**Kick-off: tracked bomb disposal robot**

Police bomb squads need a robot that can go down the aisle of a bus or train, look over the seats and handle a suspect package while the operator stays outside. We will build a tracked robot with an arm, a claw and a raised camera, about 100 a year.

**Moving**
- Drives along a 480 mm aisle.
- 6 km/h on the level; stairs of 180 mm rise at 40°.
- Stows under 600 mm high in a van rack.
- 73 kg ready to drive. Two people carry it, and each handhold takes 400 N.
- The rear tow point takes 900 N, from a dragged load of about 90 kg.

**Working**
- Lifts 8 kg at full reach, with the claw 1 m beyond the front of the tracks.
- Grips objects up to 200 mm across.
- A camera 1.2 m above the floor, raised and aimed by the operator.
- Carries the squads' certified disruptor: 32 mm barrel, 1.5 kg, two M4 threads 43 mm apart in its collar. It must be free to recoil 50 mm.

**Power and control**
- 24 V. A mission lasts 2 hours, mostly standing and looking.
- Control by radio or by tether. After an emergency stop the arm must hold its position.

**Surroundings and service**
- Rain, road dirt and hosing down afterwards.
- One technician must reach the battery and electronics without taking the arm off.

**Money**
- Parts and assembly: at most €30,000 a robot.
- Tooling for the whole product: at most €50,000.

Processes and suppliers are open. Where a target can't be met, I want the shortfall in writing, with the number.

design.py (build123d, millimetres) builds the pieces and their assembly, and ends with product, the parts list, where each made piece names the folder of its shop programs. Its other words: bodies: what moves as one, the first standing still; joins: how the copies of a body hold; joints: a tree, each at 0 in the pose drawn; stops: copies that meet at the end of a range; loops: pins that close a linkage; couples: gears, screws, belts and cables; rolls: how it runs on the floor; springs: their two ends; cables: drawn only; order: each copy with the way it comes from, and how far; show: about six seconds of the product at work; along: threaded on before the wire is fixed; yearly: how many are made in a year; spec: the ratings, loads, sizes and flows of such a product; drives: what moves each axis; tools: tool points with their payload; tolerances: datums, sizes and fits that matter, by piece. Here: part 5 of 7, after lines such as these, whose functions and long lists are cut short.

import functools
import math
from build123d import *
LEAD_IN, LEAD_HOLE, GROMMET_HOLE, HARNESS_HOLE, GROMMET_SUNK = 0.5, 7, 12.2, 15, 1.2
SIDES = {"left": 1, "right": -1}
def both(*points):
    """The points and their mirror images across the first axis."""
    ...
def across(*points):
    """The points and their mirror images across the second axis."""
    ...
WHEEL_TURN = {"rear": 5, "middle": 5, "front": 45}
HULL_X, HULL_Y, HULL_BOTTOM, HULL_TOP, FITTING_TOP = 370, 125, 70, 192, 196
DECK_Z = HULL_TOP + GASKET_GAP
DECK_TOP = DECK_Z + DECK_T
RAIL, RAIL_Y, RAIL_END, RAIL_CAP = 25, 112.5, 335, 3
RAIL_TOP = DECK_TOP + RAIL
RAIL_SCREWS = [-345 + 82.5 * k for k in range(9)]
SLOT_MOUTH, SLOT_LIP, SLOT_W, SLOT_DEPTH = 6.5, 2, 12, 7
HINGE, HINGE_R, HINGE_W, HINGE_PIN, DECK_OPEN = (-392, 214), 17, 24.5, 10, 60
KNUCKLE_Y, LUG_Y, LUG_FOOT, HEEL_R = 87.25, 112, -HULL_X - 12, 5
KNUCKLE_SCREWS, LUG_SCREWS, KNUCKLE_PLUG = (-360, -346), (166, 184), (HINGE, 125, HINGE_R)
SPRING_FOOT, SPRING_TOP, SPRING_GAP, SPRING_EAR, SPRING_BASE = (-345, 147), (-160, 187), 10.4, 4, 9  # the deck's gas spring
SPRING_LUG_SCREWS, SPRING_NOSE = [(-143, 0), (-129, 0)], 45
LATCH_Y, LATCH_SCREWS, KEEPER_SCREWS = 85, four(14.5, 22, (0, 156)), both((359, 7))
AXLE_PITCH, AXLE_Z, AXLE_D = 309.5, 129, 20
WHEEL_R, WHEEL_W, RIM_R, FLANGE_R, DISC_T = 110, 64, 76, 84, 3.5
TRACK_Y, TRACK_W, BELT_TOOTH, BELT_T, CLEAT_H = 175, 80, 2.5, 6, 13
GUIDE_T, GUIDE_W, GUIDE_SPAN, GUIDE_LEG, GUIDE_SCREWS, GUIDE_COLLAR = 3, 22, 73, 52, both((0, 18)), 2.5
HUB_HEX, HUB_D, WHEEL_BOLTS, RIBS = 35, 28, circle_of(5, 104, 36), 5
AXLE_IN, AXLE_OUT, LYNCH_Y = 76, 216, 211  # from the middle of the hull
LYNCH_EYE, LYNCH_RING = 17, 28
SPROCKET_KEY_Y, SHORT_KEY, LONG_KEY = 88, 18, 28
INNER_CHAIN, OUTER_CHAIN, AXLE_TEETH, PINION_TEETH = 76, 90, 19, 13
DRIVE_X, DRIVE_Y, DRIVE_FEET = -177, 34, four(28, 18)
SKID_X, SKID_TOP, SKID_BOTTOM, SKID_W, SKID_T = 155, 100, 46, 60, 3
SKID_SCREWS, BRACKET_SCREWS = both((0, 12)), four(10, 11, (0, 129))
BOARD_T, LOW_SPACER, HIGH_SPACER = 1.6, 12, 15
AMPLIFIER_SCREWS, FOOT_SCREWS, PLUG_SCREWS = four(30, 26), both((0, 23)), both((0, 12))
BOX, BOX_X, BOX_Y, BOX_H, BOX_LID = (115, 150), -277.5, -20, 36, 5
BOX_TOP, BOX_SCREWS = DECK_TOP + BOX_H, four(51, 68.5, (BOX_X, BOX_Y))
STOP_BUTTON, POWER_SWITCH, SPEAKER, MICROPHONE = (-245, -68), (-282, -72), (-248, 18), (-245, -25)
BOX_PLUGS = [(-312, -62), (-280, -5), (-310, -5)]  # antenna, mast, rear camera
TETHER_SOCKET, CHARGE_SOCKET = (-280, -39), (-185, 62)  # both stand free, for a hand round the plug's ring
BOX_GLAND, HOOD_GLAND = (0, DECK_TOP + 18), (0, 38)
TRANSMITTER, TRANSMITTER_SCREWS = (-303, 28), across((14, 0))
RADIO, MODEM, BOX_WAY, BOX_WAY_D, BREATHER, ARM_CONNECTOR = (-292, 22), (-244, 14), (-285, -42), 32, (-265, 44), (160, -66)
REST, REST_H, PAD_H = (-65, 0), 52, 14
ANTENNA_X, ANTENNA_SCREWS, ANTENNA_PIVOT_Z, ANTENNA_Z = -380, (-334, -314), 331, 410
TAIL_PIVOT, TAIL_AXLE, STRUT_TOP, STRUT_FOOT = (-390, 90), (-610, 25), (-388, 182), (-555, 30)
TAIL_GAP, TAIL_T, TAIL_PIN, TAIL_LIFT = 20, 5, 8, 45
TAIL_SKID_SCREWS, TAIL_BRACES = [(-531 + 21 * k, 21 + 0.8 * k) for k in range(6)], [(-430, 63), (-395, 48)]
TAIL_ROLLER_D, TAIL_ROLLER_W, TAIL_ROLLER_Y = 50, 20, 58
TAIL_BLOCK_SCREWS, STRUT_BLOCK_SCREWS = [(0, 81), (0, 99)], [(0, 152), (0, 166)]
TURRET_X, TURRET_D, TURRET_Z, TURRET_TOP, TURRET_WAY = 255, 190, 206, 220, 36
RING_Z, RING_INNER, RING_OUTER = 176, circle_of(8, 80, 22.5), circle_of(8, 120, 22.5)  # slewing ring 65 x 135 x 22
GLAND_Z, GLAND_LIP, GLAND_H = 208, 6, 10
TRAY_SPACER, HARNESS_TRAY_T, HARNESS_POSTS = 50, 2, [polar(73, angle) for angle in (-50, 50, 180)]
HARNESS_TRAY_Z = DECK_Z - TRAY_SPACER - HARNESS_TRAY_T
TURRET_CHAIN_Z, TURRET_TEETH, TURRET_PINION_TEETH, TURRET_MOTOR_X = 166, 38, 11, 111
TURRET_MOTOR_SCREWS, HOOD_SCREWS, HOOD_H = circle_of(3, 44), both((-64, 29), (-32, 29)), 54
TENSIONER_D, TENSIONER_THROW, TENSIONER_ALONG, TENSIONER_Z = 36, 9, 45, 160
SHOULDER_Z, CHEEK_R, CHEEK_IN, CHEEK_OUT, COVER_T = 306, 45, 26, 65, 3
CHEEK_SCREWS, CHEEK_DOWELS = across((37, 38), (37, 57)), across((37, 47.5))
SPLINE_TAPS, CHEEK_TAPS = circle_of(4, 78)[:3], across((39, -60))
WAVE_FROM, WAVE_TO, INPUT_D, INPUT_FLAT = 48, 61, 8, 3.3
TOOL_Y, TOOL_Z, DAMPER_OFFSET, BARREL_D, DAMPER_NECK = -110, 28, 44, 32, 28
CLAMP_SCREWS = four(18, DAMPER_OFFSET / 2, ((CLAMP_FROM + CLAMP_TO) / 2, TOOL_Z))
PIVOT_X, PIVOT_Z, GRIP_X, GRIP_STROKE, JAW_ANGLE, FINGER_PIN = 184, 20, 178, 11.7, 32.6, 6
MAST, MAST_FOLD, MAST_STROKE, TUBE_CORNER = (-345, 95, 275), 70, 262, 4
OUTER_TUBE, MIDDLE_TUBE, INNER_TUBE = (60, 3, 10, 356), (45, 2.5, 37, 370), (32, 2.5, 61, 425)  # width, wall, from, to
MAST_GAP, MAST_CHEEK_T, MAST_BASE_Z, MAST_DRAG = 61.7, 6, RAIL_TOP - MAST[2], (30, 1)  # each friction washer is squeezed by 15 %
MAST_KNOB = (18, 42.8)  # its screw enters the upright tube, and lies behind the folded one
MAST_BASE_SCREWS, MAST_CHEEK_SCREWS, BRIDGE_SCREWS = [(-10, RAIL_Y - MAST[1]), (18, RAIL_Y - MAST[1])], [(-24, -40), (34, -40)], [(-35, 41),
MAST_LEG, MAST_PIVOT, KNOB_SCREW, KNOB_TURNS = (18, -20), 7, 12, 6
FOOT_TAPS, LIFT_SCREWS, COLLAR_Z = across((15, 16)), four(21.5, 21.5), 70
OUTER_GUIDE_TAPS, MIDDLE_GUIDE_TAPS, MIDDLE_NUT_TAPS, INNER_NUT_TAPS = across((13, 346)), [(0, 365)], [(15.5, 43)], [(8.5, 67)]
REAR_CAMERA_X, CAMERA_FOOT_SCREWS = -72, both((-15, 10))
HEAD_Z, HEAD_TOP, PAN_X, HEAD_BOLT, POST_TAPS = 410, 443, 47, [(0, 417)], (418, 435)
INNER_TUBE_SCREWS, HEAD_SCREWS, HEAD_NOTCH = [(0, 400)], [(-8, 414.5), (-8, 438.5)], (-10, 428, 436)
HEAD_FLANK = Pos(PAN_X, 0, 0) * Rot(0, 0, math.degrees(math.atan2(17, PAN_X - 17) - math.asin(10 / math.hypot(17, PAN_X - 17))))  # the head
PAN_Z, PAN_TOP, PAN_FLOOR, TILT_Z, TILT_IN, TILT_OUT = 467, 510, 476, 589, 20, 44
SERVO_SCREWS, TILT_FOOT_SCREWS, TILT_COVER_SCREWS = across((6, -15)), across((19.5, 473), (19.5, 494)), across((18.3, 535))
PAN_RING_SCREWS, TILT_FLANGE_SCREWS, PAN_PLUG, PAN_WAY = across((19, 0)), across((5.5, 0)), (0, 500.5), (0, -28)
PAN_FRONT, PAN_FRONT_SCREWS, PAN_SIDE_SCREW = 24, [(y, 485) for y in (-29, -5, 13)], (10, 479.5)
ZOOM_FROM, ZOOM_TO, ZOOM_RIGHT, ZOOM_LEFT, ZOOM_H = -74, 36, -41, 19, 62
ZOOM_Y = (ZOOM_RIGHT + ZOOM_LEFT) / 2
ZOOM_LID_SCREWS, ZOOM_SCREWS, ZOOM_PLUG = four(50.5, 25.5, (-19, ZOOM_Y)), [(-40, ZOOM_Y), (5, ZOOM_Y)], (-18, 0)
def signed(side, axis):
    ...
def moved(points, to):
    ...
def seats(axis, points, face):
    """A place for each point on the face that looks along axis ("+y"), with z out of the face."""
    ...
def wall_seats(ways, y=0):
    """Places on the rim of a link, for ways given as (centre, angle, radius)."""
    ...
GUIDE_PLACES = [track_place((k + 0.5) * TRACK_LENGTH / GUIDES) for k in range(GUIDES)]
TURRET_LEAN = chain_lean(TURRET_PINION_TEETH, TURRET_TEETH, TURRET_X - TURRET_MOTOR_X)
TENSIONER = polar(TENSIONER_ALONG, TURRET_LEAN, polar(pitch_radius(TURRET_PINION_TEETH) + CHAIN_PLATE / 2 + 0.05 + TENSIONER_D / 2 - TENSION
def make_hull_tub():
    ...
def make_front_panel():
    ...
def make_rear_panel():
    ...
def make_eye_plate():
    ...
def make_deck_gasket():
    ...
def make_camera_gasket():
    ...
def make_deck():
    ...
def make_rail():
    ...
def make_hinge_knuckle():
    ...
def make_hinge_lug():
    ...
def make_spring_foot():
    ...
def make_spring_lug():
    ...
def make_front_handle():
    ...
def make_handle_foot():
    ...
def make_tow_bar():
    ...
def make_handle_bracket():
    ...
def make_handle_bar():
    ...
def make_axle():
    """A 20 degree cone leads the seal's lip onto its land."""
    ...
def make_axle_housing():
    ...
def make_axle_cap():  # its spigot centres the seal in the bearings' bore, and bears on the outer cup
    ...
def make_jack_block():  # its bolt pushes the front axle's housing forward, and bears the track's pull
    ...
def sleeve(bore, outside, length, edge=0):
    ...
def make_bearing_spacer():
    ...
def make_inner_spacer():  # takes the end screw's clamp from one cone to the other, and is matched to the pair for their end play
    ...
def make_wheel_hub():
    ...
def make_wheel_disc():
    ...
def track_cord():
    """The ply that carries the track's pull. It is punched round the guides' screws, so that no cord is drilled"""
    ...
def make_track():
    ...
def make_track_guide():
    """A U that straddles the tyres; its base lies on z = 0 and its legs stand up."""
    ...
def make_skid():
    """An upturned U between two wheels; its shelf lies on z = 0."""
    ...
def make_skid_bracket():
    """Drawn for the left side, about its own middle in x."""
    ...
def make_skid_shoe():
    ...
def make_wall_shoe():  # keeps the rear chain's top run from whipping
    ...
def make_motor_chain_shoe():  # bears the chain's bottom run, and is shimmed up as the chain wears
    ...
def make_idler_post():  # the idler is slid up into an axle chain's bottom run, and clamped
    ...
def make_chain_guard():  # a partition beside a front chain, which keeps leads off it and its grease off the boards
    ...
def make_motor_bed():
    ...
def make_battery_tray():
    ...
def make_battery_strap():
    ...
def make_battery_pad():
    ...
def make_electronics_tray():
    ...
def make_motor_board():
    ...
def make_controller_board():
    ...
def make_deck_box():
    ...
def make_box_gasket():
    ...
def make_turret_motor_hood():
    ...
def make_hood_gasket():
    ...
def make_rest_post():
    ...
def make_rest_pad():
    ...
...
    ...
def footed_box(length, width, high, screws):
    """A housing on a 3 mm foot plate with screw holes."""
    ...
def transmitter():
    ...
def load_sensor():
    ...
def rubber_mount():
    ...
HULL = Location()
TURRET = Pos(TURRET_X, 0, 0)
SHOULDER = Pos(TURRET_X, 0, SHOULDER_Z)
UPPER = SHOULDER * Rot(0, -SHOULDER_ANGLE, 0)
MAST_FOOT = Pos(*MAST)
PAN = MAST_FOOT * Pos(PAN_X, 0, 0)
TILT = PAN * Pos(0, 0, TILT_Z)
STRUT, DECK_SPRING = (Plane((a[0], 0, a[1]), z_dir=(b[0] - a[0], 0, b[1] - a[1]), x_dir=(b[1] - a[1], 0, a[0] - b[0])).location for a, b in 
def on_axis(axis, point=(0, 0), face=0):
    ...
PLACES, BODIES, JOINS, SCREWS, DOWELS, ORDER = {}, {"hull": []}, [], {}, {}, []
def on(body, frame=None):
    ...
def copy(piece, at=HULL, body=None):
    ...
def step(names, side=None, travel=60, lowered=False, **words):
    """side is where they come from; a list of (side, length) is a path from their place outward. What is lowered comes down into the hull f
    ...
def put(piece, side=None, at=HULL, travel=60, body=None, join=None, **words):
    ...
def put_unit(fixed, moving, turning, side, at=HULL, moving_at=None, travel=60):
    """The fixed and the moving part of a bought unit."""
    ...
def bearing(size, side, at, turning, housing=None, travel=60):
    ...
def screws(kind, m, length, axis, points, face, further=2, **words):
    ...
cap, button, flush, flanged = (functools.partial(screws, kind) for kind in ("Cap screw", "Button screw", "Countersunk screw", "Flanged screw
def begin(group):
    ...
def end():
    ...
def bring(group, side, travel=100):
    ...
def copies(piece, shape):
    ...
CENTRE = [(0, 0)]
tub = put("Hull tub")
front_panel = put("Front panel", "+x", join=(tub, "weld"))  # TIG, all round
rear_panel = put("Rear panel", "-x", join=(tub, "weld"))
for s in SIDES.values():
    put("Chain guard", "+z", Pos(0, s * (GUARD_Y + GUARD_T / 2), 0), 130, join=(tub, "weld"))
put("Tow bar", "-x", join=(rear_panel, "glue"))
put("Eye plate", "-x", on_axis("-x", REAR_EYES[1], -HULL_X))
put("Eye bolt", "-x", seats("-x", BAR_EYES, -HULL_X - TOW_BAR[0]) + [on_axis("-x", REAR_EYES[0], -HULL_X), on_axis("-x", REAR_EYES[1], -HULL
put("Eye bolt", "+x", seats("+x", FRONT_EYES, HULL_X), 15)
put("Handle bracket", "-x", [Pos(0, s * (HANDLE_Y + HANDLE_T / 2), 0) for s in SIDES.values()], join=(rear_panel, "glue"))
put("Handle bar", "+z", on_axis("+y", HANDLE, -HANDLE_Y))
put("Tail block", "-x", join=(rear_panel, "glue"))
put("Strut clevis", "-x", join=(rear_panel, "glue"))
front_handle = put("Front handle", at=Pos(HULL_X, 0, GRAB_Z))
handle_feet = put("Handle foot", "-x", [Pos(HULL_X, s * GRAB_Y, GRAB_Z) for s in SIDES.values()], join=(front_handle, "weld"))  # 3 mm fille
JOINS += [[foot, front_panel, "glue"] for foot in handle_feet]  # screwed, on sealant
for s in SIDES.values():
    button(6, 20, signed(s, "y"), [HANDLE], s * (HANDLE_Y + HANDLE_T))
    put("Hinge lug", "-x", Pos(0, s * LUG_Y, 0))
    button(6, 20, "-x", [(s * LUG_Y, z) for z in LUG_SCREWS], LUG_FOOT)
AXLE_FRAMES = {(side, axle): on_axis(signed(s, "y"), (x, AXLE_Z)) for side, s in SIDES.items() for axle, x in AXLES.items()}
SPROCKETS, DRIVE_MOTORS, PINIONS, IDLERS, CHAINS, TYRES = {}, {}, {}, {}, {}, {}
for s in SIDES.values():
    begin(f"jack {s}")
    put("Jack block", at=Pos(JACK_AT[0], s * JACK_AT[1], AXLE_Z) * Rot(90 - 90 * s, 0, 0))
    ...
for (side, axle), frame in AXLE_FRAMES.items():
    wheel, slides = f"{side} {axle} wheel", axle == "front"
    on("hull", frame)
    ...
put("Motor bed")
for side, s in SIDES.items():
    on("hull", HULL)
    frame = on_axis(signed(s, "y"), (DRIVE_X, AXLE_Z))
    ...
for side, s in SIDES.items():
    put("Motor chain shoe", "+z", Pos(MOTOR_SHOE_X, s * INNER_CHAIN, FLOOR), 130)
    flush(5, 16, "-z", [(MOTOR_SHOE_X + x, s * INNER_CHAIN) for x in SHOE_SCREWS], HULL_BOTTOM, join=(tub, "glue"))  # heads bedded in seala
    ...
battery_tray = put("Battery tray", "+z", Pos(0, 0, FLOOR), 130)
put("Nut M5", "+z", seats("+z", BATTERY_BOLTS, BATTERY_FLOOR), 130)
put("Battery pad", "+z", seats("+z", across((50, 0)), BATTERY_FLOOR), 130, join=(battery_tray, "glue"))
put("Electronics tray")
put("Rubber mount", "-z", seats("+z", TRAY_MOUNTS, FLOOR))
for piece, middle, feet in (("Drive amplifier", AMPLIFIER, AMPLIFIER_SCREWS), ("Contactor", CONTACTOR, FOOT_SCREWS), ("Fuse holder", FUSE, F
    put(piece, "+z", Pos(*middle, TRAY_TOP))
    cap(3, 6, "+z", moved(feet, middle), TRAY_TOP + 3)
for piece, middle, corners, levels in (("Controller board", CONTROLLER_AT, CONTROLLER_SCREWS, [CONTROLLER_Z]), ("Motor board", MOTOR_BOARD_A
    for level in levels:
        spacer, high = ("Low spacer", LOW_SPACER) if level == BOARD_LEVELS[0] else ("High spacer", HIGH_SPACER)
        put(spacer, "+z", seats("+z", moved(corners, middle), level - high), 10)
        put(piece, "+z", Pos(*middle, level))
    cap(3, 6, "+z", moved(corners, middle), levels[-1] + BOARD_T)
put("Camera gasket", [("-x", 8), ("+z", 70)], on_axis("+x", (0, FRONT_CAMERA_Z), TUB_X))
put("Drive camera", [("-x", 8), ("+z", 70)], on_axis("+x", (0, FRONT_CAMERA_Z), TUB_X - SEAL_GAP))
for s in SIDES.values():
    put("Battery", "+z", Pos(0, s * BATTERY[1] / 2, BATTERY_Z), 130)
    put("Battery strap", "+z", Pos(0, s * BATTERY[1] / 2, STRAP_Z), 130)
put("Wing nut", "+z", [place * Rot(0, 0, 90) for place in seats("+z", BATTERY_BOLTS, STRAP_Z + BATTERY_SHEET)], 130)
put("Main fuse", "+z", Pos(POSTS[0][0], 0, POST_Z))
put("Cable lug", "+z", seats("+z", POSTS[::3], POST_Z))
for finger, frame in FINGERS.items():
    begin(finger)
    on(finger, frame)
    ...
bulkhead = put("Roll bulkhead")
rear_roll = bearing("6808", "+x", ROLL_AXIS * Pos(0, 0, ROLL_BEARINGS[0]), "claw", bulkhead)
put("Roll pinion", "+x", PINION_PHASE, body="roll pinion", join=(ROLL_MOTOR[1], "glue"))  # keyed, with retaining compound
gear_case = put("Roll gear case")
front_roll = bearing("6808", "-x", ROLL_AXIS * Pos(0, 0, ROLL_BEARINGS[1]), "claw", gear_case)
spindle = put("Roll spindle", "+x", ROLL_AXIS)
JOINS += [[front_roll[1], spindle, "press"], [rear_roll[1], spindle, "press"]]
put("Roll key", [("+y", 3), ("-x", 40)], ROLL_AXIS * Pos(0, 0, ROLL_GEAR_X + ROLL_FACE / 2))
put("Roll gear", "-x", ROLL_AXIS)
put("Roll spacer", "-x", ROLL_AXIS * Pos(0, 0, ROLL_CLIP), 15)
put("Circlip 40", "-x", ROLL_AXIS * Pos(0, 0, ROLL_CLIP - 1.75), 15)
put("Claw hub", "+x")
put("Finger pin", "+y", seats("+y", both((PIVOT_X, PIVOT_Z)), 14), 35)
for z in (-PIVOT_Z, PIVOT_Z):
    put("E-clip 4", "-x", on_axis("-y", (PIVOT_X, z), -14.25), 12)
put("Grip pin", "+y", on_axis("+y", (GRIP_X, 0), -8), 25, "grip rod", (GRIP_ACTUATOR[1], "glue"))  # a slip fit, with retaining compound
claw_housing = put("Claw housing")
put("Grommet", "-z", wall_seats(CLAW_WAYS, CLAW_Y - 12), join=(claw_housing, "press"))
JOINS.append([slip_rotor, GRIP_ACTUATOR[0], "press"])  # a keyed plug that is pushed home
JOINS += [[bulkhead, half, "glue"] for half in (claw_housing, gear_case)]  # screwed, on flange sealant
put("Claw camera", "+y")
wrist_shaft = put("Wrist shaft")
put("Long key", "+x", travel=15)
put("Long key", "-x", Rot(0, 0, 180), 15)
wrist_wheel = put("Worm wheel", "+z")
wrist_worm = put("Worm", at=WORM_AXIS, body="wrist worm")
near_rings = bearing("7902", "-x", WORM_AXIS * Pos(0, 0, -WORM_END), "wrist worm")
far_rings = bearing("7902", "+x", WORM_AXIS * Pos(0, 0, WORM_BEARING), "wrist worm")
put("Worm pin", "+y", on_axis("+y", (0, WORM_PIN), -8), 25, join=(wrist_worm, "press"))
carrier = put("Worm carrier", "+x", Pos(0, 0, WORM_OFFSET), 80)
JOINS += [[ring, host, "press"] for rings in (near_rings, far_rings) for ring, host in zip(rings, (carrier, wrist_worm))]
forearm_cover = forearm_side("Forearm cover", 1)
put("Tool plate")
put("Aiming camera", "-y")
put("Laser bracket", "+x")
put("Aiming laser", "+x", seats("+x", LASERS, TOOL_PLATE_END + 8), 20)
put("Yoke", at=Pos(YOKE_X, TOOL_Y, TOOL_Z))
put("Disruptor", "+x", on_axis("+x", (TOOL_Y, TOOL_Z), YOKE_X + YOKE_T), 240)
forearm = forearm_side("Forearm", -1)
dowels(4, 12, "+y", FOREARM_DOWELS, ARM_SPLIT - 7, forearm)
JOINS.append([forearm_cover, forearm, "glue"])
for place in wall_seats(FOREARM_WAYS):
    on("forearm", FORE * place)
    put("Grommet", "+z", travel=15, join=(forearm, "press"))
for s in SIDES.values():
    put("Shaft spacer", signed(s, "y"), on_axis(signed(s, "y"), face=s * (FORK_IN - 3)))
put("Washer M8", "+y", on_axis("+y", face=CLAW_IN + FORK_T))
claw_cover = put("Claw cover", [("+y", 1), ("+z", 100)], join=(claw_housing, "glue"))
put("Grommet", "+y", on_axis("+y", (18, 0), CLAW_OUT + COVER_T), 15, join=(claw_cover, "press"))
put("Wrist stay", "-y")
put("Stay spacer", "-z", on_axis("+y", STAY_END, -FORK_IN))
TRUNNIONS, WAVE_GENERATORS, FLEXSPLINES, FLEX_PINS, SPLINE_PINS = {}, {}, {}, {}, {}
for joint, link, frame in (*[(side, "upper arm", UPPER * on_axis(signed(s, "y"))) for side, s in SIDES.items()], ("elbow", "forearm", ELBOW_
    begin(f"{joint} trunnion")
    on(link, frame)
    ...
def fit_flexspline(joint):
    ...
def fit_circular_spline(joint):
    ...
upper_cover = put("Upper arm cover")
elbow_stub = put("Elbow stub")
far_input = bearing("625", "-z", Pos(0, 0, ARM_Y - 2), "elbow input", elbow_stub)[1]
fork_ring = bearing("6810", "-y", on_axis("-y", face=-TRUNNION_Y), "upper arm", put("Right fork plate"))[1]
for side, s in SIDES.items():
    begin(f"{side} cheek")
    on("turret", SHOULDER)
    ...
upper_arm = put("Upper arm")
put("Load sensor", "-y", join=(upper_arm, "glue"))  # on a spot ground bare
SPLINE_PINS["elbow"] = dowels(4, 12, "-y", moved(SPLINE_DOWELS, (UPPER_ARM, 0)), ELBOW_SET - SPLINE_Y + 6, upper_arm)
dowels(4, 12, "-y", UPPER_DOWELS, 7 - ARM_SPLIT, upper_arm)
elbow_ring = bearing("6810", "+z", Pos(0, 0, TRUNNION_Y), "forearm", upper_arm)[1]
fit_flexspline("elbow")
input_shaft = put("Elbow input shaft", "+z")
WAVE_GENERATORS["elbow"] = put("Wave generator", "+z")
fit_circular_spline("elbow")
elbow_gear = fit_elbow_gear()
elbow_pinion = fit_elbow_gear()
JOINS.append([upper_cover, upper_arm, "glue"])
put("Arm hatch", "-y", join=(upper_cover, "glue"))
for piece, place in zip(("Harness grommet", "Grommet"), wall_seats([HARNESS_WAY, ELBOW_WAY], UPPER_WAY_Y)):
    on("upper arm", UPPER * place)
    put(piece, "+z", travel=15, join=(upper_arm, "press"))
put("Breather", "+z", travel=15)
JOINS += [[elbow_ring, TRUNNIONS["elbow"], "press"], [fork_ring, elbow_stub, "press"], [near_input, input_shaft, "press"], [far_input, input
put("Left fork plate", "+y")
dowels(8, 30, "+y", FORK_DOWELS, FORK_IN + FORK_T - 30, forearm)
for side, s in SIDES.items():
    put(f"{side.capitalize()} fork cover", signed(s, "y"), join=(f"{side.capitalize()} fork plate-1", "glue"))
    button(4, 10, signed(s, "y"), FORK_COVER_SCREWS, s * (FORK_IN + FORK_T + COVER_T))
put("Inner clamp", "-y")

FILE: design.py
bring("disruptor", "-y")
put("Outer clamp", "-y")
cap(5, 30, "-y", CLAMP_SCREWS, TOOL_Y - 18.5)
for side, s in SIDES.items():
    out = signed(s, "y")
    on("turret", SHOULDER)
    bring(f"{side} cheek", out)
    on("upper arm", UPPER * on_axis(out))
    fit_flexspline(side)
    on("shoulder input")
    WAVE_GENERATORS[side] = put("Wave generator", "+z")
    flanged(4, 8, "+z", CENTRE, WAVE_TO)
    on("turret", SHOULDER * on_axis(out))
    fit_circular_spline(side)
    on("turret", SHOULDER)
    put("Cheek cover", out, Rot(0, 0, 90 - 90 * s), join=(f"{side.capitalize()} cheek-1", "glue"))
    flush(3, 10, out, SPLINE_TAPS + CHEEK_TAPS, s * (CHEEK_OUT + COVER_T))
on("turret", TURRET)
turret_plate = put("Turret plate", "-z")
cap(6, 20, "-z", both(*CHEEK_SCREWS), TURRET_Z + 6.5)
put("Turret gland", "-z", Pos(0, 0, GLAND_Z), 30, join=(turret_plate, "press"))
put("Turret seal", "-z", travel=30, join=(turret_plate, "press"))
end()

# ---------------------------------------------------------------- deck
begin("mast base")
on("deck", MAST_FOOT)
put("Mast base")
for s in SIDES.values():
    out = signed(s, "y")
    mast_cheek = put("Mast cheek", out, Pos(0, s * (MAST_GAP + MAST_CHEEK_T) / 2 - MAST_CHEEK_T / 2, 0), 15)
    (flush if s > 0 else button)(5, 16, out, MAST_CHEEK_SCREWS, s * (MAST_GAP / 2 + MAST_CHEEK_T))
    put("Friction washer", signed(-s, "y"), on_axis(signed(-s, "y"), face=s * MAST_GAP / 2), 15, join=(mast_cheek, "glue"))
put("Mast bridge", "+z")
for s in SIDES.values():
    button(5, 16, signed(s, "y"), BRIDGE_SCREWS, s * (MAST_GAP / 2 + MAST_CHEEK_T))
end()
begin("deck box")
on("deck", HULL)
deck_box = put("Deck box")
put("Grommet", "+z", on_axis("+z", TRANSMITTER, BOX_TOP - GROMMET_SUNK), 15, join=(deck_box, "press"))
put("Video transmitter", "+z", Pos(*TRANSMITTER, BOX_TOP), join=(deck_box, "glue"))  # screwed, on sealant
cap(3, 10, "-z", moved(TRANSMITTER_SCREWS, TRANSMITTER), BOX_TOP - BOX_LID)
for piece, points in (("Stop button", [STOP_BUTTON]), ("Power switch", [POWER_SWITCH]), ("Speaker", [SPEAKER]), ("Microphone", [MICROPHONE]), ("Breather", [BREATHER]), ("Deck plug", BOX_PLUGS), ("Tether socket", [TETHER_SOCKET])):
    put(piece, "+z", seats("+z", points, BOX_TOP), 30)
put("Cable gland", "+x", on_axis("+x", BOX_GLAND, BOX_X + BOX[0] / 2), 15)
end()
begin("deck")
deck = put("Deck")
rail_places = [Pos(0, s * RAIL_Y, DECK_TOP + RAIL / 2) for s in SIDES.values()]
put("Rail", "+z", rail_places, join=(deck, "glue"))  # bonded with structural epoxy and screwed, so that deck and rails bend as one beam
put("Rail cap", "+x", rail_places)
button(4, 12, "+x", across((RAIL_Y, DECK_TOP + RAIL / 2)), RAIL_END + RAIL_CAP)
flush(5, 16, "-z", both(*[(x, RAIL_Y) for x in RAIL_SCREWS]), DECK_Z)
for x, y in sorted([(x, -RAIL_Y) for x in ANTENNA_SCREWS] + moved(MAST_BASE_SCREWS, MAST), reverse=True):
    put("Slot nut", "-x", Pos(x, y, RAIL_TOP - SLOT_LIP), 70)
for s in SIDES.values():
    put("Hinge knuckle", "+z", Pos(0, s * KNUCKLE_Y, 0))
    button(5, 16, "+z", [(x, s * KNUCKLE_Y) for x in KNUCKLE_SCREWS], DECK_TOP + 10)
    put("Latch keeper", "+z", Pos(0, s * LATCH_Y, 0))
    button(4, 8, "+z", moved(KEEPER_SCREWS, (0, s * LATCH_Y)), DECK_TOP + 3)
for s in SIDES.values():
    on("deck", wall_seats([KNUCKLE_PLUG], s * KNUCKLE_Y)[0])
    screws("Set screw", 5, 6, "+z", CENTRE, -0.5)
on("deck", MAST_FOOT)
put("Mast leg", "+z", Pos(*MAST_LEG, MAST_BASE_Z - RAIL), join=(deck, "glue"))  # screwed, on sealant
bring("mast base", "+z")
cap(5, 12, "+z", MAST_BASE_SCREWS, MAST_BASE_Z + 6, 100)
flush(6, 40, "-z", [MAST_LEG], DECK_Z - MAST[2])
on("deck", HULL)
put("Arm connector", "-z", on_axis("-z", ARM_CONNECTOR, DECK_Z))
cap(3, 8, "-z", moved(FOOT_SCREWS, ARM_CONNECTOR), DECK_Z - 3)
put("Charge socket", "+z", Pos(*CHARGE_SOCKET, DECK_TOP), 15)
put("Deck grommet", "+z", Pos(*BOX_WAY, DECK_TOP), 15, join=(deck, "press"))
for piece, middle in (("Data radio", RADIO), ("Tether modem", MODEM)):
    put(piece, "+z", Pos(*middle, DECK_TOP))
    cap(3, 8, "+z", moved(FOOT_SCREWS, middle), DECK_TOP + 3)
put("Box gasket", "+z")
bring("deck box", "+z")
flush(4, 16, "-z", BOX_SCREWS, DECK_Z)
put("Rest post", "+z", Pos(*REST, DECK_TOP), join=(deck, "glue"))  # screwed, on sealant
flush(6, 20, "-z", [REST], DECK_Z)
put("Rest pad", "+z", Pos(*REST, DECK_TOP + REST_H))
put("Washer M6", "+z", Pos(*REST, DECK_TOP + REST_H + 6))
button(6, 20, "+z", [REST], DECK_TOP + REST_H + 7.6)
on("deck", Pos(TURRET_MOTOR_X, 0, 0))
turret_row = Pos(0, 0, TURRET_CHAIN_Z) * Rot(180, 0, 0)
TURRET_MOTOR = put_unit("Turret motor", "Turret motor shaft", "turret pinion", "+z", Pos(0, 0, DECK_TOP), turret_row)
JOINS.append([TURRET_MOTOR[0], deck, "glue"])  # screwed, on flange sealant
flush(5, 16, "-z", TURRET_MOTOR_SCREWS, DECK_Z)
put("Hood gasket", "+z", Pos(0, 0, DECK_TOP))
put("Turret motor hood", "+z", Pos(0, 0, DECK_TOP))
flush(4, 16, "-z", HOOD_SCREWS, DECK_Z)
put("Cable gland", "-x", Pos(0, 0, DECK_TOP) * on_axis("-x", HOOD_GLAND, -70), 15)
on("turret pinion", Pos(TURRET_MOTOR_X, 0, 0) * turret_row)
turret_pinion = put("Turret pinion", "+z")
put("Washer M6", "+z", Pos(0, 0, 6))
button(6, 12, "+z", CENTRE, 7.6)
on("deck", TURRET)
put_unit("Slewing outer ring", "Slewing inner ring", "turret", "-z")
flush(6, 20, "+z", RING_OUTER, DECK_TOP)
put("Wear ring", "+z", Pos(0, 0, DECK_TOP), join=(deck, "glue"))
bring("arm", "+z")
turret_chain = copy("Turret chain", Pos(TURRET_MOTOR_X - TURRET_X, 0, TURRET_CHAIN_Z))
on("turret")
turret_wheel = put("Turret sprocket", "-z")
cap(6, 45, "-z", RING_INNER, TURRET_CHAIN_Z + 0.5)
step([turret_chain], in_place="wound")
on("deck", HULL)
put("Turret tensioner", [("+y", 20), ("-z", 60)], Pos(*TENSIONER, TENSIONER_Z) * Rot(0, 0, TURRET_LEAN) * Pos(0, TENSIONER_THROW, 0))
put("Washer M6", "-z", on_axis("-z", TENSIONER, TENSIONER_Z))
cap(6, 45, "-z", [TENSIONER], TENSIONER_Z - 1.6)
on("deck", TURRET)
put("Tray spacer", "-z", seats("-z", HARNESS_POSTS, DECK_Z), 10)
put("Harness tray", "-z")
button(4, 8, "-z", HARNESS_POSTS, HARNESS_TRAY_Z)
end()
begin("deck spring")
on("hull", HULL)
put("Spring foot")
on("deck spring body")
DECK_SPRING_PARTS = put_unit("Deck spring body", "Deck spring rod", "deck spring rod", "+x", DECK_SPRING)
on("deck")
put("Spring lug", "+z")
for body, pivot in (("hull", SPRING_FOOT), ("deck", SPRING_TOP)):
    on(body)
    put("Spring pin", "-y", on_axis("-y", pivot, -SPRING_GAP / 2 - SPRING_EAR), 25)
    put("E-clip 6", "+z", on_axis("+y", pivot, SPRING_GAP / 2 + SPRING_EAR + 0.25) * Rot(0, 0, 90))
end()
on("hull")
bring("deck spring", "+z")
cap(5, 25, "-x", STRUT_BLOCK_SCREWS, -HULL_X - 8)
put("Deck gasket", "+z", join=(tub, "glue"))
bring("deck", "+z")
on("deck")
flush(6, 20, "+z", SPRING_LUG_SCREWS, DECK_TOP)
on("hull")
LATCHES = {}
for side, s in SIDES.items():
    put("Hinge pin", signed(s, "y"), on_axis(signed(s, "y"), HINGE, s * (KNUCKLE_Y + HINGE_W / 2 + 25)), 40, "deck")
    LATCHES[side] = put_unit("Draw latch", "Latch hook", f"{side} latch", "+x", Pos(0, s * LATCH_Y, 0))
    button(4, 10, "+x", moved(LATCH_SCREWS, (s * LATCH_Y, 0)), HULL_X + 3)
on("deck")
put("Antenna post", "+z", Pos(0, -RAIL_Y, 0))
cap(5, 16, "+z", [(x, -RAIL_Y) for x in ANTENNA_SCREWS], RAIL_TOP + 10)
put("Antenna holder", "-x", Pos(0, -RAIL_Y, 0))
put("Antenna knob", "+x", on_axis("+x", (-RAIL_Y, ANTENNA_PIVOT_Z), -346), 40)
put("Antenna", "+z", Pos(ANTENNA_X, -RAIL_Y, ANTENNA_Z), 30)

# ---------------------------------------------------------------- mast
begin("zoom camera")
on("mast camera", TILT)
zoom_lid = put("Zoom lid")
put("Zoom camera", "+z")
button(3, 8, "-z", ZOOM_SCREWS, -ZOOM_H / 2)
end()
begin("tilt arm")
on("pan head", PAN)
tilt_arm = put("Tilt arm")
put("Grommet", "+y", on_axis("+y", (0, PAN_FLOOR + 18), TILT_IN + 3), 25, join=(tilt_arm, "press"))
put("Tilt seal", "+y", on_axis("+y", (0, TILT_Z), TILT_IN + 2), 25)
TILT_MOTOR = put_unit("Tilt motor", "Tilt motor flange", "mast camera", "+y", on_axis("+y", (0, TILT_Z), TILT_IN + 3) * Rot(0, 0, 180))
flush(3, 8, "-y", moved(SERVO_SCREWS, (0, TILT_Z)), TILT_IN)
put("Tilt cover", "+y", join=(tilt_arm, "glue"))  # the head's joints are screwed, on flange sealant
button(3, 8, "+y", TILT_COVER_SCREWS, TILT_OUT + 2)
on("mast camera", TILT)
zoom_housing = put("Zoom housing", "-y")
button(3, 6, "-y", TILT_FLANGE_SCREWS, ZOOM_LEFT - 3)
bring("zoom camera", "-z", 70)
flush(3, 10, "-z", ZOOM_LID_SCREWS, -ZOOM_H / 2)
lens_hood = put("Lens hood", "+x", on_axis("+x", (ZOOM_Y, 0), ZOOM_TO), join=(zoom_housing, "glue"))
put("Lens window", "+x", on_axis("+x", (ZOOM_Y, 0), ZOOM_TO + 4), join=(lens_hood, "glue"))
put("Camera plug", "-y", on_axis("-y", ZOOM_PLUG, ZOOM_RIGHT), 10)
end()
begin("pan head")
on("pan head", PAN)
pan_housing = put("Pan housing")
PAN_MOTOR = put_unit("Pan motor", "Pan motor shaft", "inner mast", [("+z", 6.5), ("+y", 75)], Pos(0, 0, PAN_FLOOR))
flush(3, 14, "-z", SERVO_SCREWS, PAN_Z)
put("Lead grommet", "-z", on_axis("-z", PAN_WAY, PAN_Z), 10, join=(pan_housing, "press"))
pan_ring = bearing("3801", "-z", Pos(0, 0, PAN_Z), "inner mast", pan_housing)[1]
pan_rotor = put_unit("Pan slip ring", "Pan slip rotor", "inner mast", "-z")[1]
cap(3, 10, "-z", PAN_RING_SCREWS, PAN_Z - 3)
put("Camera plug", "-y", on_axis("-y", PAN_PLUG, -48), 10)
button(3, 6, "+x", PAN_FRONT_SCREWS, PAN_FRONT)
button(3, 4, "-y", [PAN_SIDE_SCREW], -48)
bring("tilt arm", "+y")
button(3, 35, "+y", TILT_FOOT_SCREWS, TILT_OUT + 2)
end()
begin("mast")
on("mast", MAST_FOOT)
put("Mast foot")
LIFT = [copy("Lift drive"), copy("Lift middle nut", body="middle mast"), copy("Lift upper nut", body="inner mast")]
step(LIFT, "+z")
flush(3, 10, "+z", LIFT_SCREWS, 25)
put("Middle mast slider", "+z", travel=320, body="middle mast")
on("inner mast")
put("Inner mast slider", "+z", travel=300)
put("Inner mast tube", "+z", travel=300)
for axis, face in tube_faces(INNER_TUBE[0]):
    flush(3, 10, axis, INNER_NUT_TAPS, face)
on("middle mast")
put("Middle mast tube", "+z", travel=400)
put("Middle mast guide", "+z", travel=100)
for axis, face in tube_faces(MIDDLE_TUBE[0]):
    flush(3, 10, axis, MIDDLE_NUT_TAPS, face)
on("mast")
put("Outer mast tube", "+z", travel=430)
for axis, face in tube_faces(OUTER_TUBE[0]):
    flush(4, 10, axis, FOOT_TAPS, face)
put("Mast collar", "+z", travel=370)
screws("Set screw", 4, 8, "-y", across((18, COLLAR_Z + 4)), -38)
put("Drive camera", "+z", Plane((REAR_CAMERA_X - 30, 0, COLLAR_Z + 26), (0, -1, 0), (-1, 0, 0)).location)
cap(3, 14, "-z", moved(CAMERA_FOOT_SCREWS, (REAR_CAMERA_X, 0)), COLLAR_Z)
put("Outer mast guide", "+z", travel=100)
for axis, face in tube_faces(OUTER_TUBE[0], "xy"):
    button(3, 6, axis, OUTER_GUIDE_TAPS, face)
for body, tube, points in (("middle mast", MIDDLE_TUBE, MIDDLE_GUIDE_TAPS), ("inner mast", INNER_TUBE, INNER_TUBE_SCREWS)):
    on(body)
    for axis, face in tube_faces(tube[0], "xy"):
        button(3, 6, axis, points, face)
put("Head bracket", "+z")
on("inner mast", MAST_FOOT * HEAD_FLANK)
button(4, 6, "-y", HEAD_SCREWS, -14)
on("inner mast", MAST_FOOT)
cap(4, 50, "-y", HEAD_BOLT, -21)
put("Lock nut M4", "+y", seats("+y", HEAD_BOLT, 21), 10)
pan_post = put("Pan post", "-z", Pos(PAN_X, 0, 0), 70)
screws("Set screw", 4, 8, "+x", [(0, z) for z in POST_TAPS], PAN_X + 14)
bring("pan head", "+z")
put("Coiled cord", at=Pos(PAN_X, 0, 0), body="mast", in_place="threaded")
JOINS += [[pan_ring, pan_post, "press"], [pan_rotor, pan_post, "glue"], [zoom_lid, zoom_housing, "glue"], [tilt_arm, pan_housing, "glue"]]
end()
on("deck", MAST_FOOT)
bring("mast", "+z")
for s in SIDES.values():
    put("Mast pivot", signed(s, "y"), on_axis(signed(s, "y"), face=s * (OUTER_TUBE[0] / 2 + MAST_PIVOT)), 20, "mast", lowered=True)
put("Mast knob", [("-y", 25), ("-x", 160)], on_axis("-y", MAST_KNOB, -MAST_GAP / 2 - MAST_CHEEK_T), body="mast knob")

# ---------------------------------------------------------------- tail bar
begin("tail bar")
on("tail bar", HULL)
put("Tail skid")

put("Tail spacer", "+y", seats("+y", [TAIL_AXLE, *TAIL_BRACES], -TAIL_GAP / 2))
for side, s in SIDES.items():
    out = signed(s, "y")
    put("Tail plate", out, Pos(0, s * (TAIL_GAP + TAIL_T) / 2 - TAIL_T / 2, 0))
    button(4, 12, out, TAIL_SKID_SCREWS, s * (TAIL_GAP / 2 + TAIL_T))
    button(6, 12, out, TAIL_BRACES, s * (TAIL_GAP / 2 + TAIL_T))
    put("Tail stub", out, on_axis(out, TAIL_AXLE))
    put("Tail roller", out, on_axis(out, TAIL_AXLE, s * TAIL_ROLLER_Y), body=f"{side} roller")
    put("Washer M6", out, on_axis(out, TAIL_AXLE, s * (TAIL_ROLLER_Y + TAIL_ROLLER_W - 3.7)))
    cap(6, 75, out, [TAIL_AXLE], s * (TAIL_ROLLER_Y + TAIL_ROLLER_W - 2.1))
end()
bring("tail bar", "-x")
on("strut body")
put_unit("Strut body", "Strut rod", "strut rod", (-1, 0, 1), STRUT)
for body, pivot, out, away in (("tail bar", TAIL_PIVOT, 34, "-x"), ("tail bar", STRUT_FOOT, 34, "+z"), ("hull", STRUT_TOP, 73, (-7, 0, -4))):
    on(body)
    put("Clevis pin", [("-y", out), (away, 60)], on_axis("-y", pivot, -TAIL_GAP / 2 - TAIL_T))
    put("E-clip 6", "-x", on_axis("+y", pivot, TAIL_GAP / 2 + TAIL_T + 0.25), 12)

# ---------------------------------------------------------------- skids, wheels and tracks
for side, s in SIDES.items():
    for x in (-SKID_X, SKID_X):
        on("hull", Pos(x, 0, 0) * Rot(0, 0, 90 - 90 * s))
        put("Skid bracket", "+y")
        button(4, 10, "+y", BRACKET_SCREWS, HULL_Y + 5)
        put("Skid", "-z", Pos(0, TRACK_Y, SKID_TOP) * Rot(180, 0, 0))
        put("Skid shoe", "-z", Pos(0, TRACK_Y, 0), 80)
        cap(5, 30, "-z", moved(SKID_SCREWS, (0, TRACK_Y)), SKID_TOP - SKID_T - 18)
for (side, axle), frame in AXLE_FRAMES.items():
    wheel = f"{side} {axle} wheel"
    begin(wheel)
    on(wheel, frame * Rot(0, 0, WHEEL_TURN[axle]) * Pos(0, 0, TRACK_Y))
    put("Wheel disc", at=Rot(180, 0, 0))
    put("Wheel hub", "+z")
    TYRES[side, axle] = put("Lugged tyre" if axle == "rear" else "Tyre", "+z", travel=70)
    put("Wheel disc", "+z")
    screws("Hexagon bolt", 6, 16, "+z", WHEEL_BOLTS, DISC_T)
    put("Lock nut M6", "-z", seats("-z", WHEEL_BOLTS, -DISC_T), 35)
    end()
    bring(wheel, "+z")
    put("Wheel washer", "+z", Pos(0, 0, WHEEL_W / 2))
    lynch = put("Lynch pin", "+y", Pos(0, 0, LYNCH_Y - TRACK_Y), 35)
    lynch_ring = put("Lynch ring", "+y", Pos(0, LYNCH_EYE, LYNCH_Y - TRACK_Y) * Rot(-6, 0, 0) * Pos(0, -LYNCH_RING / 2, 0), 35, join=(lynch, "linked"))
    JOINS.append([lynch_ring, f"Axle-{len(TYRES)}", "snap"])
for s in SIDES.values():
    track = Pos(0, s * TRACK_Y, AXLE_Z)
    for place in GUIDE_PLACES:
        on("hull", track * place)
        put("Track guide", "+z", Pos(0, 0, GUIDE_T) * Rot(180, 0, 0))
    on("hull", track)
    cord = put("Track cord", in_place="wound")
    put("Track", in_place="wound", join=(cord, "overmould"))
    for place in GUIDE_PLACES:
        on("hull", track * place)
        flanged(6, 6, "+z", GUIDE_SCREWS, GUIDE_T + GUIDE_COLLAR)


if __name__ == "__main__":
    assembly = Compound(children=[
        *copies("Hull tub", make_hull_tub()),  # Hull tub
        *copies("Front panel", make_front_panel()),  # Front panel
        *copies("Rear panel", make_rear_panel()),  # Rear panel
        *copies("Chain guard", make_chain_guard()),  # Chain guard
        *copies("Tow bar", make_tow_bar()),  # Tow bar
        *copies("Handle bracket", make_handle_bracket()),  # Handle bracket
        *copies("Handle bar", make_handle_bar()),  # Handle bar
        *copies("Tail block", make_tail_block()),  # Tail block
        *copies("Strut clevis", make_strut_clevis()),  # Strut clevis
        *copies("Spring foot", make_spring_foot()),  # Spring foot
        *copies("Spring lug", make_spring_lug()),  # Spring lug
        *copies("Spring pin", make_spring_pin()),  # Spring pin
        *copies("Front handle", make_front_handle()),  # Front handle
        *copies("Handle foot", make_handle_foot()),  # Handle foot
        *copies("Hinge lug", make_hinge_lug()),  # Hinge lug
        *copies("Axle housing", make_axle_housing()),  # Axle housing
        *copies("Bearing spacer", make_bearing_spacer()),  # Bearing spacer
        *copies("Inner spacer", make_inner_spacer()),  # Inner spacer
        *copies("Axle cap", make_axle_cap()),  # Axle cap
        *copies("Axle", make_axle()),  # Axle
        *copies("Motor bed", make_motor_bed()),  # Motor bed
        *copies("Idler post", make_idler_post()),  # Idler post
        *copies("Jack block", make_jack_block()),  # Jack block
        *copies("Eye plate", make_eye_plate()),  # Eye plate
        *copies("Motor chain shoe", make_motor_chain_shoe()),  # Motor chain shoe
        *copies("Wall shoe", make_wall_shoe()),  # Wall shoe
        *copies("Electronics tray", make_electronics_tray()),  # Electronics tray
        *copies("Motor board", make_motor_board()),  # Motor board
        *copies("Controller board", make_controller_board()),  # Controller board
        *copies("Camera gasket", make_camera_gasket()),  # Camera gasket
        *copies("Battery tray", make_battery_tray()),  # Battery tray
        *copies("Battery pad", make_battery_pad()),  # Battery pad
        *copies("Battery strap", make_battery_strap()),  # Battery strap
        *copies("Finger", make_finger()),  # Finger
        *copies("Finger strap", make_finger_strap()),  # Finger strap
        *copies("Finger crank", make_finger_crank()),  # Finger crank
        *copies("Finger tip", make_finger_tip()),  # Finger tip
        *copies("Finger pad", make_finger_pad()),  # Finger pad
        *copies("Roll bulkhead", make_roll_bulkhead()),  # Roll bulkhead
        *copies("Roll pinion", make_roll_pinion()),  # Roll pinion
        *copies("Roll gear case", make_roll_gear_case()),  # Roll gear case
        *copies("Roll spindle", make_roll_spindle()),  # Roll spindle
        *copies("Roll gear", make_roll_gear()),  # Roll gear
        *copies("Roll spacer", make_roll_spacer()),  # Roll spacer
        *copies("Claw hub", make_claw_hub()),  # Claw hub
        *copies("Finger pin", make_finger_pin()),  # Finger pin
        *copies("Claw housing", make_claw_housing()),  # Claw housing
        *copies("Wrist shaft", make_wrist_shaft()),  # Wrist shaft
        *copies("Worm carrier", make_worm_carrier()),  # Worm carrier
        *copies("Forearm cover", make_forearm_cover()),  # Forearm cover
        *copies("Tool plate", make_tool_plate()),  # Tool plate
        *copies("Laser bracket", make_laser_bracket()),  # Laser bracket
        *copies("Yoke", make_yoke()),  # Yoke
        *copies("Forearm", make_forearm()),  # Forearm
        *copies("Shaft spacer", make_shaft_spacer()),  # Shaft spacer
        *copies("Claw cover", make_claw_cover()),  # Claw cover
        *copies("Wrist stay", make_wrist_stay()),  # Wrist stay
        *copies("Stay spacer", make_stay_spacer()),  # Stay spacer
        *copies("Upper arm cover", make_upper_arm_cover()),  # Upper arm cover
        *copies("Arm hatch", make_arm_hatch()),  # Arm hatch
        *copies("Elbow stub", make_elbow_stub()),  # Elbow stub
        *copies("Elbow input shaft", make_elbow_input_shaft()),  # Elbow input shaft
        *copies("Elbow gear", make_elbow_gear()),  # Elbow gear
        *copies("Trunnion", make_trunnion()),  # Trunnion
        *copies("Left cheek", make_left_cheek()),  # Left cheek
        *copies("Right cheek", make_right_cheek()),  # Right cheek
        *copies("Upper arm", make_upper_arm()),  # Upper arm
        *copies("Left fork plate", make_left_fork_plate()),  # Left fork plate
        *copies("Right fork plate", make_right_fork_plate()),  # Right fork plate
        *copies("Left fork cover", make_left_fork_cover()),  # Left fork cover
        *copies("Right fork cover", make_right_fork_cover()),  # Right fork cover
        *copies("Inner clamp", make_inner_clamp()),  # Inner clamp
        *copies("Outer clamp", make_outer_clamp()),  # Outer clamp
        *copies("Cheek cover", make_cheek_cover()),  # Cheek cover
        *copies("Turret plate", make_turret_plate()),  # Turret plate
        *copies("Wear ring", make_wear_ring()),  # Wear ring
        *copies("Turret tensioner", make_turret_tensioner()),  # Turret tensioner
        *copies("Harness tray", make_harness_tray()),  # Harness tray
        *copies("Mast base", make_mast_base()),  # Mast base
        *copies("Mast cheek", make_mast_cheek()),  # Mast cheek
        *copies("Friction washer", make_friction_washer()),  # Friction washer
        *copies("Mast bridge", make_mast_bridge()),  # Mast bridge
        *copies("Deck box", make_deck_box()),  # Deck box
        *copies("Deck", make_deck()),  # Deck
        *copies("Rail", make_rail()),  # Rail
        *copies("Hinge knuckle", make_hinge_knuckle()),  # Hinge knuckle
        *copies("Mast leg", make_mast_leg()),  # Mast leg
        *copies("Box gasket", make_box_gasket()),  # Box gasket
        *copies("Rest post", make_rest_post()),  # Rest post
        *copies("Rest pad", make_rest_pad()),  # Rest pad
        *copies("Hood gasket", make_hood_gasket()),  # Hood gasket
        *copies("Turret motor hood", make_turret_motor_hood()),  # Turret motor hood
        *copies("Deck gasket", make_deck_gasket()),  # Deck gasket
        *copies("Antenna post", make_antenna_post()),  # Antenna post
        *copies("Antenna holder", make_antenna_holder()),  # Antenna holder
        *copies("Zoom lid", make_zoom_lid()),  # Zoom lid
        *copies("Tilt arm", make_tilt_arm()),  # Tilt arm
        *copies("Tilt cover", make_tilt_cover()),  # Tilt cover
        *copies("Zoom housing", make_zoom_housing()),  # Zoom housing
        *copies("Lens hood", make_lens_hood()),  # Lens hood
        *copies("Pan housing", make_pan_housing()),  # Pan housing
        *copies("Mast foot", make_mast_foot()),  # Mast foot
        *copies("Middle mast slider", make_middle_mast_slider()),  # Middle mast slider
        *copies("Inner mast slider", make_inner_mast_slider()),  # Inner mast slider
        *copies("Inner mast tube", make_inner_mast_tube()),  # Inner mast tube
        *copies("Middle mast tube", make_middle_mast_tube()),  # Middle mast tube
        *copies("Middle mast guide", make_middle_mast_guide()),  # Middle mast guide
        *copies("Outer mast tube", make_outer_mast_tube()),  # Outer mast tube
        *copies("Mast collar", make_mast_collar()),  # Mast collar
        *copies("Outer mast guide", make_outer_mast_guide()),  # Outer mast guide
        *copies("Head bracket", make_head_bracket()),  # Head bracket
        *copies("Pan post", make_pan_post()),  # Pan post
        *copies("Tail spacer", make_tail_spacer()),  # Tail spacer
        *copies("Tail plate", make_tail_plate()),  # Tail plate
        *copies("Tail skid", make_tail_skid()),  # Tail skid
        *copies("Tail stub", make_tail_stub()),  # Tail stub
        *copies("Tail roller", make_tail_roller()),  # Tail roller
        *copies("Clevis pin", make_clevis_pin()),  # Clevis pin
        *copies("Skid bracket", make_skid_bracket()),  # Skid bracket
        *copies("Skid", make_skid()),  # Skid
        *copies("Skid shoe", make_skid_shoe()),  # Skid shoe
        *copies("Wheel disc", make_wheel_disc()),  # Wheel disc
        *copies("Wheel hub", make_wheel_hub()),  # Wheel hub
        *copies("Track guide", make_track_guide()),  # Track guide
        *copies("Track", make_track()),  # Track
        *copies("Eye bolt", eye_bolt()),  # Eye bolt
        *copies("Tether socket", panel_fitting(20, 12, (25, 0), (25, 4), (21, 4), (21, 15), (17, 15), (17, 9))),  # Tether socket
        *copies("Charge socket", panel_fitting(20, 12, (25, 0), (25, 4), (23, 4), (23, 14), (21, 16))),  # Charge socket
        *copies("Outer ring 32004", taper_cup()),  # Outer ring 32004
        *copies("Inner ring 32004", taper_cone()),  # Inner ring 32004
        *copies("Axle seal", shaft_seal()),  # Axle seal
        *copies("Short key", parallel_key(6, SHORT_KEY, 6.5)),  # Short key
        *copies("Long key", parallel_key(6, LONG_KEY, 6.5)),  # Long key
        *copies("Axle sprocket", axle_sprocket()),  # Axle sprocket
        *copies("Washer M8", sleeve(8.4, 24, 2)),  # Washer M8
        *copies("Drive motor", drive_motor()),  # Drive motor
        *copies("Drive motor shaft", keyed_output(42)),  # Drive motor shaft
        *copies("Drive pinion", drive_pinion()),  # Drive pinion
        *copies("Idler stud", idler_stud()),  # Idler stud
        *copies("Idler sprocket", idler_sprocket()),  # Idler sprocket
        *copies("Small washer M8", sleeve(8.4, 16, 1.6)),  # Small washer M8
        *copies("Lock nut M8", hexagon_nut(8, True)),  # Lock nut M8
        *copies("Small washer M5", sleeve(5.3, 10, 1)),  # Small washer M5
        *copies("Nut M6", hexagon_nut(6, False)),  # Nut M6
        *copies("Washer M6", sleeve(6.4, 18, 1.6)),  # Washer M6
        *copies("Washer M5", sleeve(5.3, 15, 1.2)),  # Washer M5
        *copies("Lock nut M5", hexagon_nut(5, True)),  # Lock nut M5
        *copies("Motor chain", chain(AXLE_TEETH, PINION_TEETH, AXLE_PITCH + DRIVE_X)),  # Motor chain
        *copies("Axle chain", axle_chain()),  # Axle chain
        *copies("Rubber mount", rubber_mount()),  # Rubber mount
        *copies("Drive amplifier", footed_box(52, 58, 26, AMPLIFIER_SCREWS)),  # Drive amplifier
        *copies("Contactor", footed_box(44, 38, 42, FOOT_SCREWS)),  # Contactor
        *copies("Fuse holder", footed_box(24, 38, 30, FOOT_SCREWS)),  # Fuse holder
        *copies("Low spacer", hexagon_spacer(LOW_SPACER)),  # Low spacer
        *copies("High spacer", hexagon_spacer(HIGH_SPACER)),  # High spacer
        *copies("Drive camera", drive_camera()),  # Drive camera
        *copies("Nut M5", hexagon_nut(5, False)),  # Nut M5
        *copies("Battery", battery()),  # Battery
        *copies("Main fuse", main_fuse()),  # Main fuse
        *copies("Cable lug", cable_lug()),  # Cable lug
        *copies("Battery plug", footed_box(20, 14, 40, PLUG_SCREWS)),  # Battery plug
        *copies("Wing nut", wing_nut()),  # Wing nut
        *copies("Outer ring 6808", outer_ring("6808")),  # Outer ring 6808
        *copies("Inner ring 6808", inner_ring("6808")),  # Inner ring 6808
        *copies("Roll motor", roll_motor()),  # Roll motor
        *copies("Roll motor shaft", roll_motor_shaft()),  # Roll motor shaft
        *copies("Roll key", parallel_key(4, 12, 18)),  # Roll key
        *copies("Circlip 40", circlip()),  # Circlip 40
        *copies("Grip actuator", grip_actuator()),  # Grip actuator
        *copies("Grip rod", grip_rod()),  # Grip rod
        *copies("E-clip 4", open_ring(4, 9, 0.7, 3.3)),  # E-clip 4
        *copies("Grip pin", dowel(FINGER_PIN, 16)),  # Grip pin
        *copies("Grommet", grommet()),  # Grommet
        *copies("Claw slip ring", claw_slip_ring()),  # Claw slip ring
        *copies("Claw slip rotor", claw_slip_rotor()),  # Claw slip rotor
        *copies("Claw camera", claw_camera()),  # Claw camera
        *copies("Wrist motor", wrist_motor()),  # Wrist motor
        *copies("Wrist motor shaft", wrist_motor_shaft()),  # Wrist motor shaft
        *copies("Outer ring 7902", outer_ring("7902")),  # Outer ring 7902
        *copies("Inner ring 7902", inner_ring("7902")),  # Inner ring 7902
        *copies("Worm pin", dowel(3, 16)),  # Worm pin
        *copies("Worm", worm()),  # Worm
        *copies("Worm wheel", worm_wheel()),  # Worm wheel
        *copies("Outer ring 6804", outer_ring("6804")),  # Outer ring 6804
        *copies("Inner ring 6804", inner_ring("6804")),  # Inner ring 6804
        *copies("Aiming camera", aiming_camera()),  # Aiming camera
        *copies("Aiming laser", aiming_laser()),  # Aiming laser
        *copies("Disruptor", disruptor()),  # Disruptor
        *copies("Recoil damper", recoil_damper()),  # Recoil damper
        *copies("Damper rod", damper_rod()),  # Damper rod

        *copies("Elbow motor", elbow_motor()),  # Elbow motor
        *copies("Elbow motor shaft", elbow_motor_shaft()),  # Elbow motor shaft
        *copies("Outer ring 6810", outer_ring("6810")),  # Outer ring 6810
        *copies("Inner ring 6810", inner_ring("6810")),  # Inner ring 6810
        *copies("Outer ring 625", outer_ring("625")),  # Outer ring 625
        *copies("Inner ring 625", inner_ring("625")),  # Inner ring 625
        *copies("Turret lamp", turret_lamp()),  # Turret lamp
        *copies("Lead grommet", lead_grommet()),  # Lead grommet
        *copies("Shoulder motor", shoulder_motor()),  # Shoulder motor
        *copies("Shoulder motor shaft", shoulder_output()),  # Shoulder motor shaft
        *copies("Flexspline", flexspline()),  # Flexspline
        *copies("Wave generator", wave_generator()),  # Wave generator
        *copies("Circular spline", circular_spline()),  # Circular spline
        *copies("Turret gland", turret_gland()),  # Turret gland
        *copies("Harness grommet", harness_grommet()),  # Harness grommet
        *copies("Cable gland", cable_gland()),  # Cable gland
        *copies("Load sensor", load_sensor()),  # Load sensor
        *copies("Turret seal", v_ring()),  # Turret seal
        *copies("Video transmitter", transmitter()),  # Video transmitter
        *copies("Stop button", panel_fitting(22, 22, (28, 0), (28, 4), (16, 4), (16, 9), (30, 9), (30, 13), (20, 17))),  # Stop button
        *copies("Power switch", panel_fitting(16, 18, (19, 0), (19, 2), (13, 2), (13, 4))),  # Power switch
        *copies("Speaker", panel_fitting(22, 16, (34, 0), (34, 3), (30, 5))),  # Speaker
        *copies("Microphone", panel_fitting(12, 12, (16, 0), (16, 2), (12, 4))),  # Microphone
        *copies("Breather", panel_fitting(12, 10, (17, 0), (17, 5), (15, 7))),  # Breather
        *copies("Deck plug", panel_fitting(12, 10, (16, 0), (16, 4), (14, 4), (14, 26), (8, 34))),  # Deck plug
        *copies("Slot nut", slot_nut()),  # Slot nut
        *copies("Rail cap", rail_cap()),  # Rail cap
        *copies("Latch keeper", latch_keeper()),  # Latch keeper
        *copies("Arm connector", footed_box(40, 38, 18, FOOT_SCREWS)),  # Arm connector
        *copies("Deck grommet", deck_grommet()),  # Deck grommet
        *copies("Data radio", footed_box(56, 38, 12, FOOT_SCREWS)),  # Data radio
        *copies("Tether modem", footed_box(30, 38, 12, FOOT_SCREWS)),  # Tether modem
        *copies("Turret motor", turret_motor()),  # Turret motor
        *copies("Turret motor shaft", keyed_output(47)),  # Turret motor shaft
        *copies("Turret pinion", chain_pinion(TURRET_PINION_TEETH)),  # Turret pinion
        *copies("Slewing outer ring", slewing_outer()),  # Slewing outer ring
        *copies("Slewing inner ring", slewing_inner()),  # Slewing inner ring
        *copies("Turret chain", chain(TURRET_PINION_TEETH, TURRET_TEETH, TURRET_X - TURRET_MOTOR_X)),  # Turret chain
        *copies("Turret sprocket", turret_sprocket()),  # Turret sprocket
        *copies("Tray spacer", hexagon_spacer(TRAY_SPACER, 4)),  # Tray spacer
        *copies("Deck spring body", deck_spring_body()),  # Deck spring body
        *copies("Deck spring rod", deck_spring_rod()),  # Deck spring rod
        *copies("Hinge pin", shoulder_screw(8, HINGE_PIN, 25, 13)),  # Hinge pin
        *copies("Draw latch", draw_latch()),  # Draw latch
        *copies("Latch hook", latch_hook()),  # Latch hook
        *copies("Antenna knob", star_knob(35)),  # Antenna knob
        *copies("Antenna", panel_fitting(10, 20, (16, 0), (16, 4), (11, 4), (11, 24), (8, 26), (8, 120), (9, 122), (9, 144), (6, 146))),  # Antenna
        *copies("Zoom camera", zoom_camera()),  # Zoom camera
        *copies("Tilt motor", head_motor()),  # Tilt motor
        *copies("Tilt motor flange", tilt_output()),  # Tilt motor flange
        *copies("Tilt seal", o_ring(19.5, 1.5)),  # Tilt seal
        *copies("Lens window", disc(46, 2)),  # Lens window
        *copies("Camera plug", panel_fitting(8, 6, (11, 0), (11, 3), (9, 3), (9, 9), (5, 12))),  # Camera plug
        *copies("Pan motor", head_motor()),  # Pan motor
        *copies("Pan motor shaft", pan_output()),  # Pan motor shaft
        *copies("Outer ring 3801", outer_ring("3801")),  # Outer ring 3801
        *copies("Inner ring 3801", inner_ring("3801")),  # Inner ring 3801
        *copies("Pan slip ring", pan_slip_ring()),  # Pan slip ring
        *copies("Pan slip rotor", pan_slip_rotor()),  # Pan slip rotor
        *copies("Lift drive", lift_base()),  # Lift drive
        *copies("Lift middle nut", lift_middle()),  # Lift middle nut
        *copies("Lift upper nut", lift_upper()),  # Lift upper nut
        *copies("Lock nut M4", hexagon_nut(4, True)),  # Lock nut M4
        *copies("Coiled cord", coiled_cord()),  # Coiled cord
        *copies("Mast pivot", shoulder_screw(6, 8, MAST_PIVOT, 11)),  # Mast pivot
        *copies("Mast knob", star_knob(KNOB_SCREW)),  # Mast knob
        *copies("Strut body", strut_body()),  # Strut body
        *copies("Strut rod", strut_rod()),  # Strut rod
        *copies("E-clip 6", open_ring(6, 12, 0.7, 5.2)),  # E-clip 6
        *copies("Lugged tyre", tyre(12)),  # Lugged tyre
        *copies("Lock nut M6", hexagon_nut(6, True)),  # Lock nut M6
        *copies("Wheel washer", sleeve(20, 28, 2)),  # Wheel washer
        *copies("Lynch pin", lynch_pin()),  # Lynch pin
        *copies("Lynch ring", o_ring(LYNCH_RING, 1.6)),  # Lynch ring
        *copies("Tyre", tyre()),  # Tyre
        *copies("Track cord", track_cord()),  # Track cord
        *copies("Dowel 4x10", dowel(4, 10)),  # Dowel 4x10
        *copies("Dowel 4x12", dowel(4, 12)),  # Dowel 4x12
        *copies("Dowel 5x12", dowel(5, 12)),  # Dowel 5x12
        *copies("Dowel 8x30", dowel(8, 30)),  # Dowel 8x30
        *copies("Button screw M3x4", button_screw(3, 4)),  # Button screw M3x4
        *copies("Button screw M3x6", button_screw(3, 6)),  # Button screw M3x6
        *copies("Button screw M3x8", button_screw(3, 8)),  # Button screw M3x8
        *copies("Button screw M3x14", button_screw(3, 14)),  # Button screw M3x14
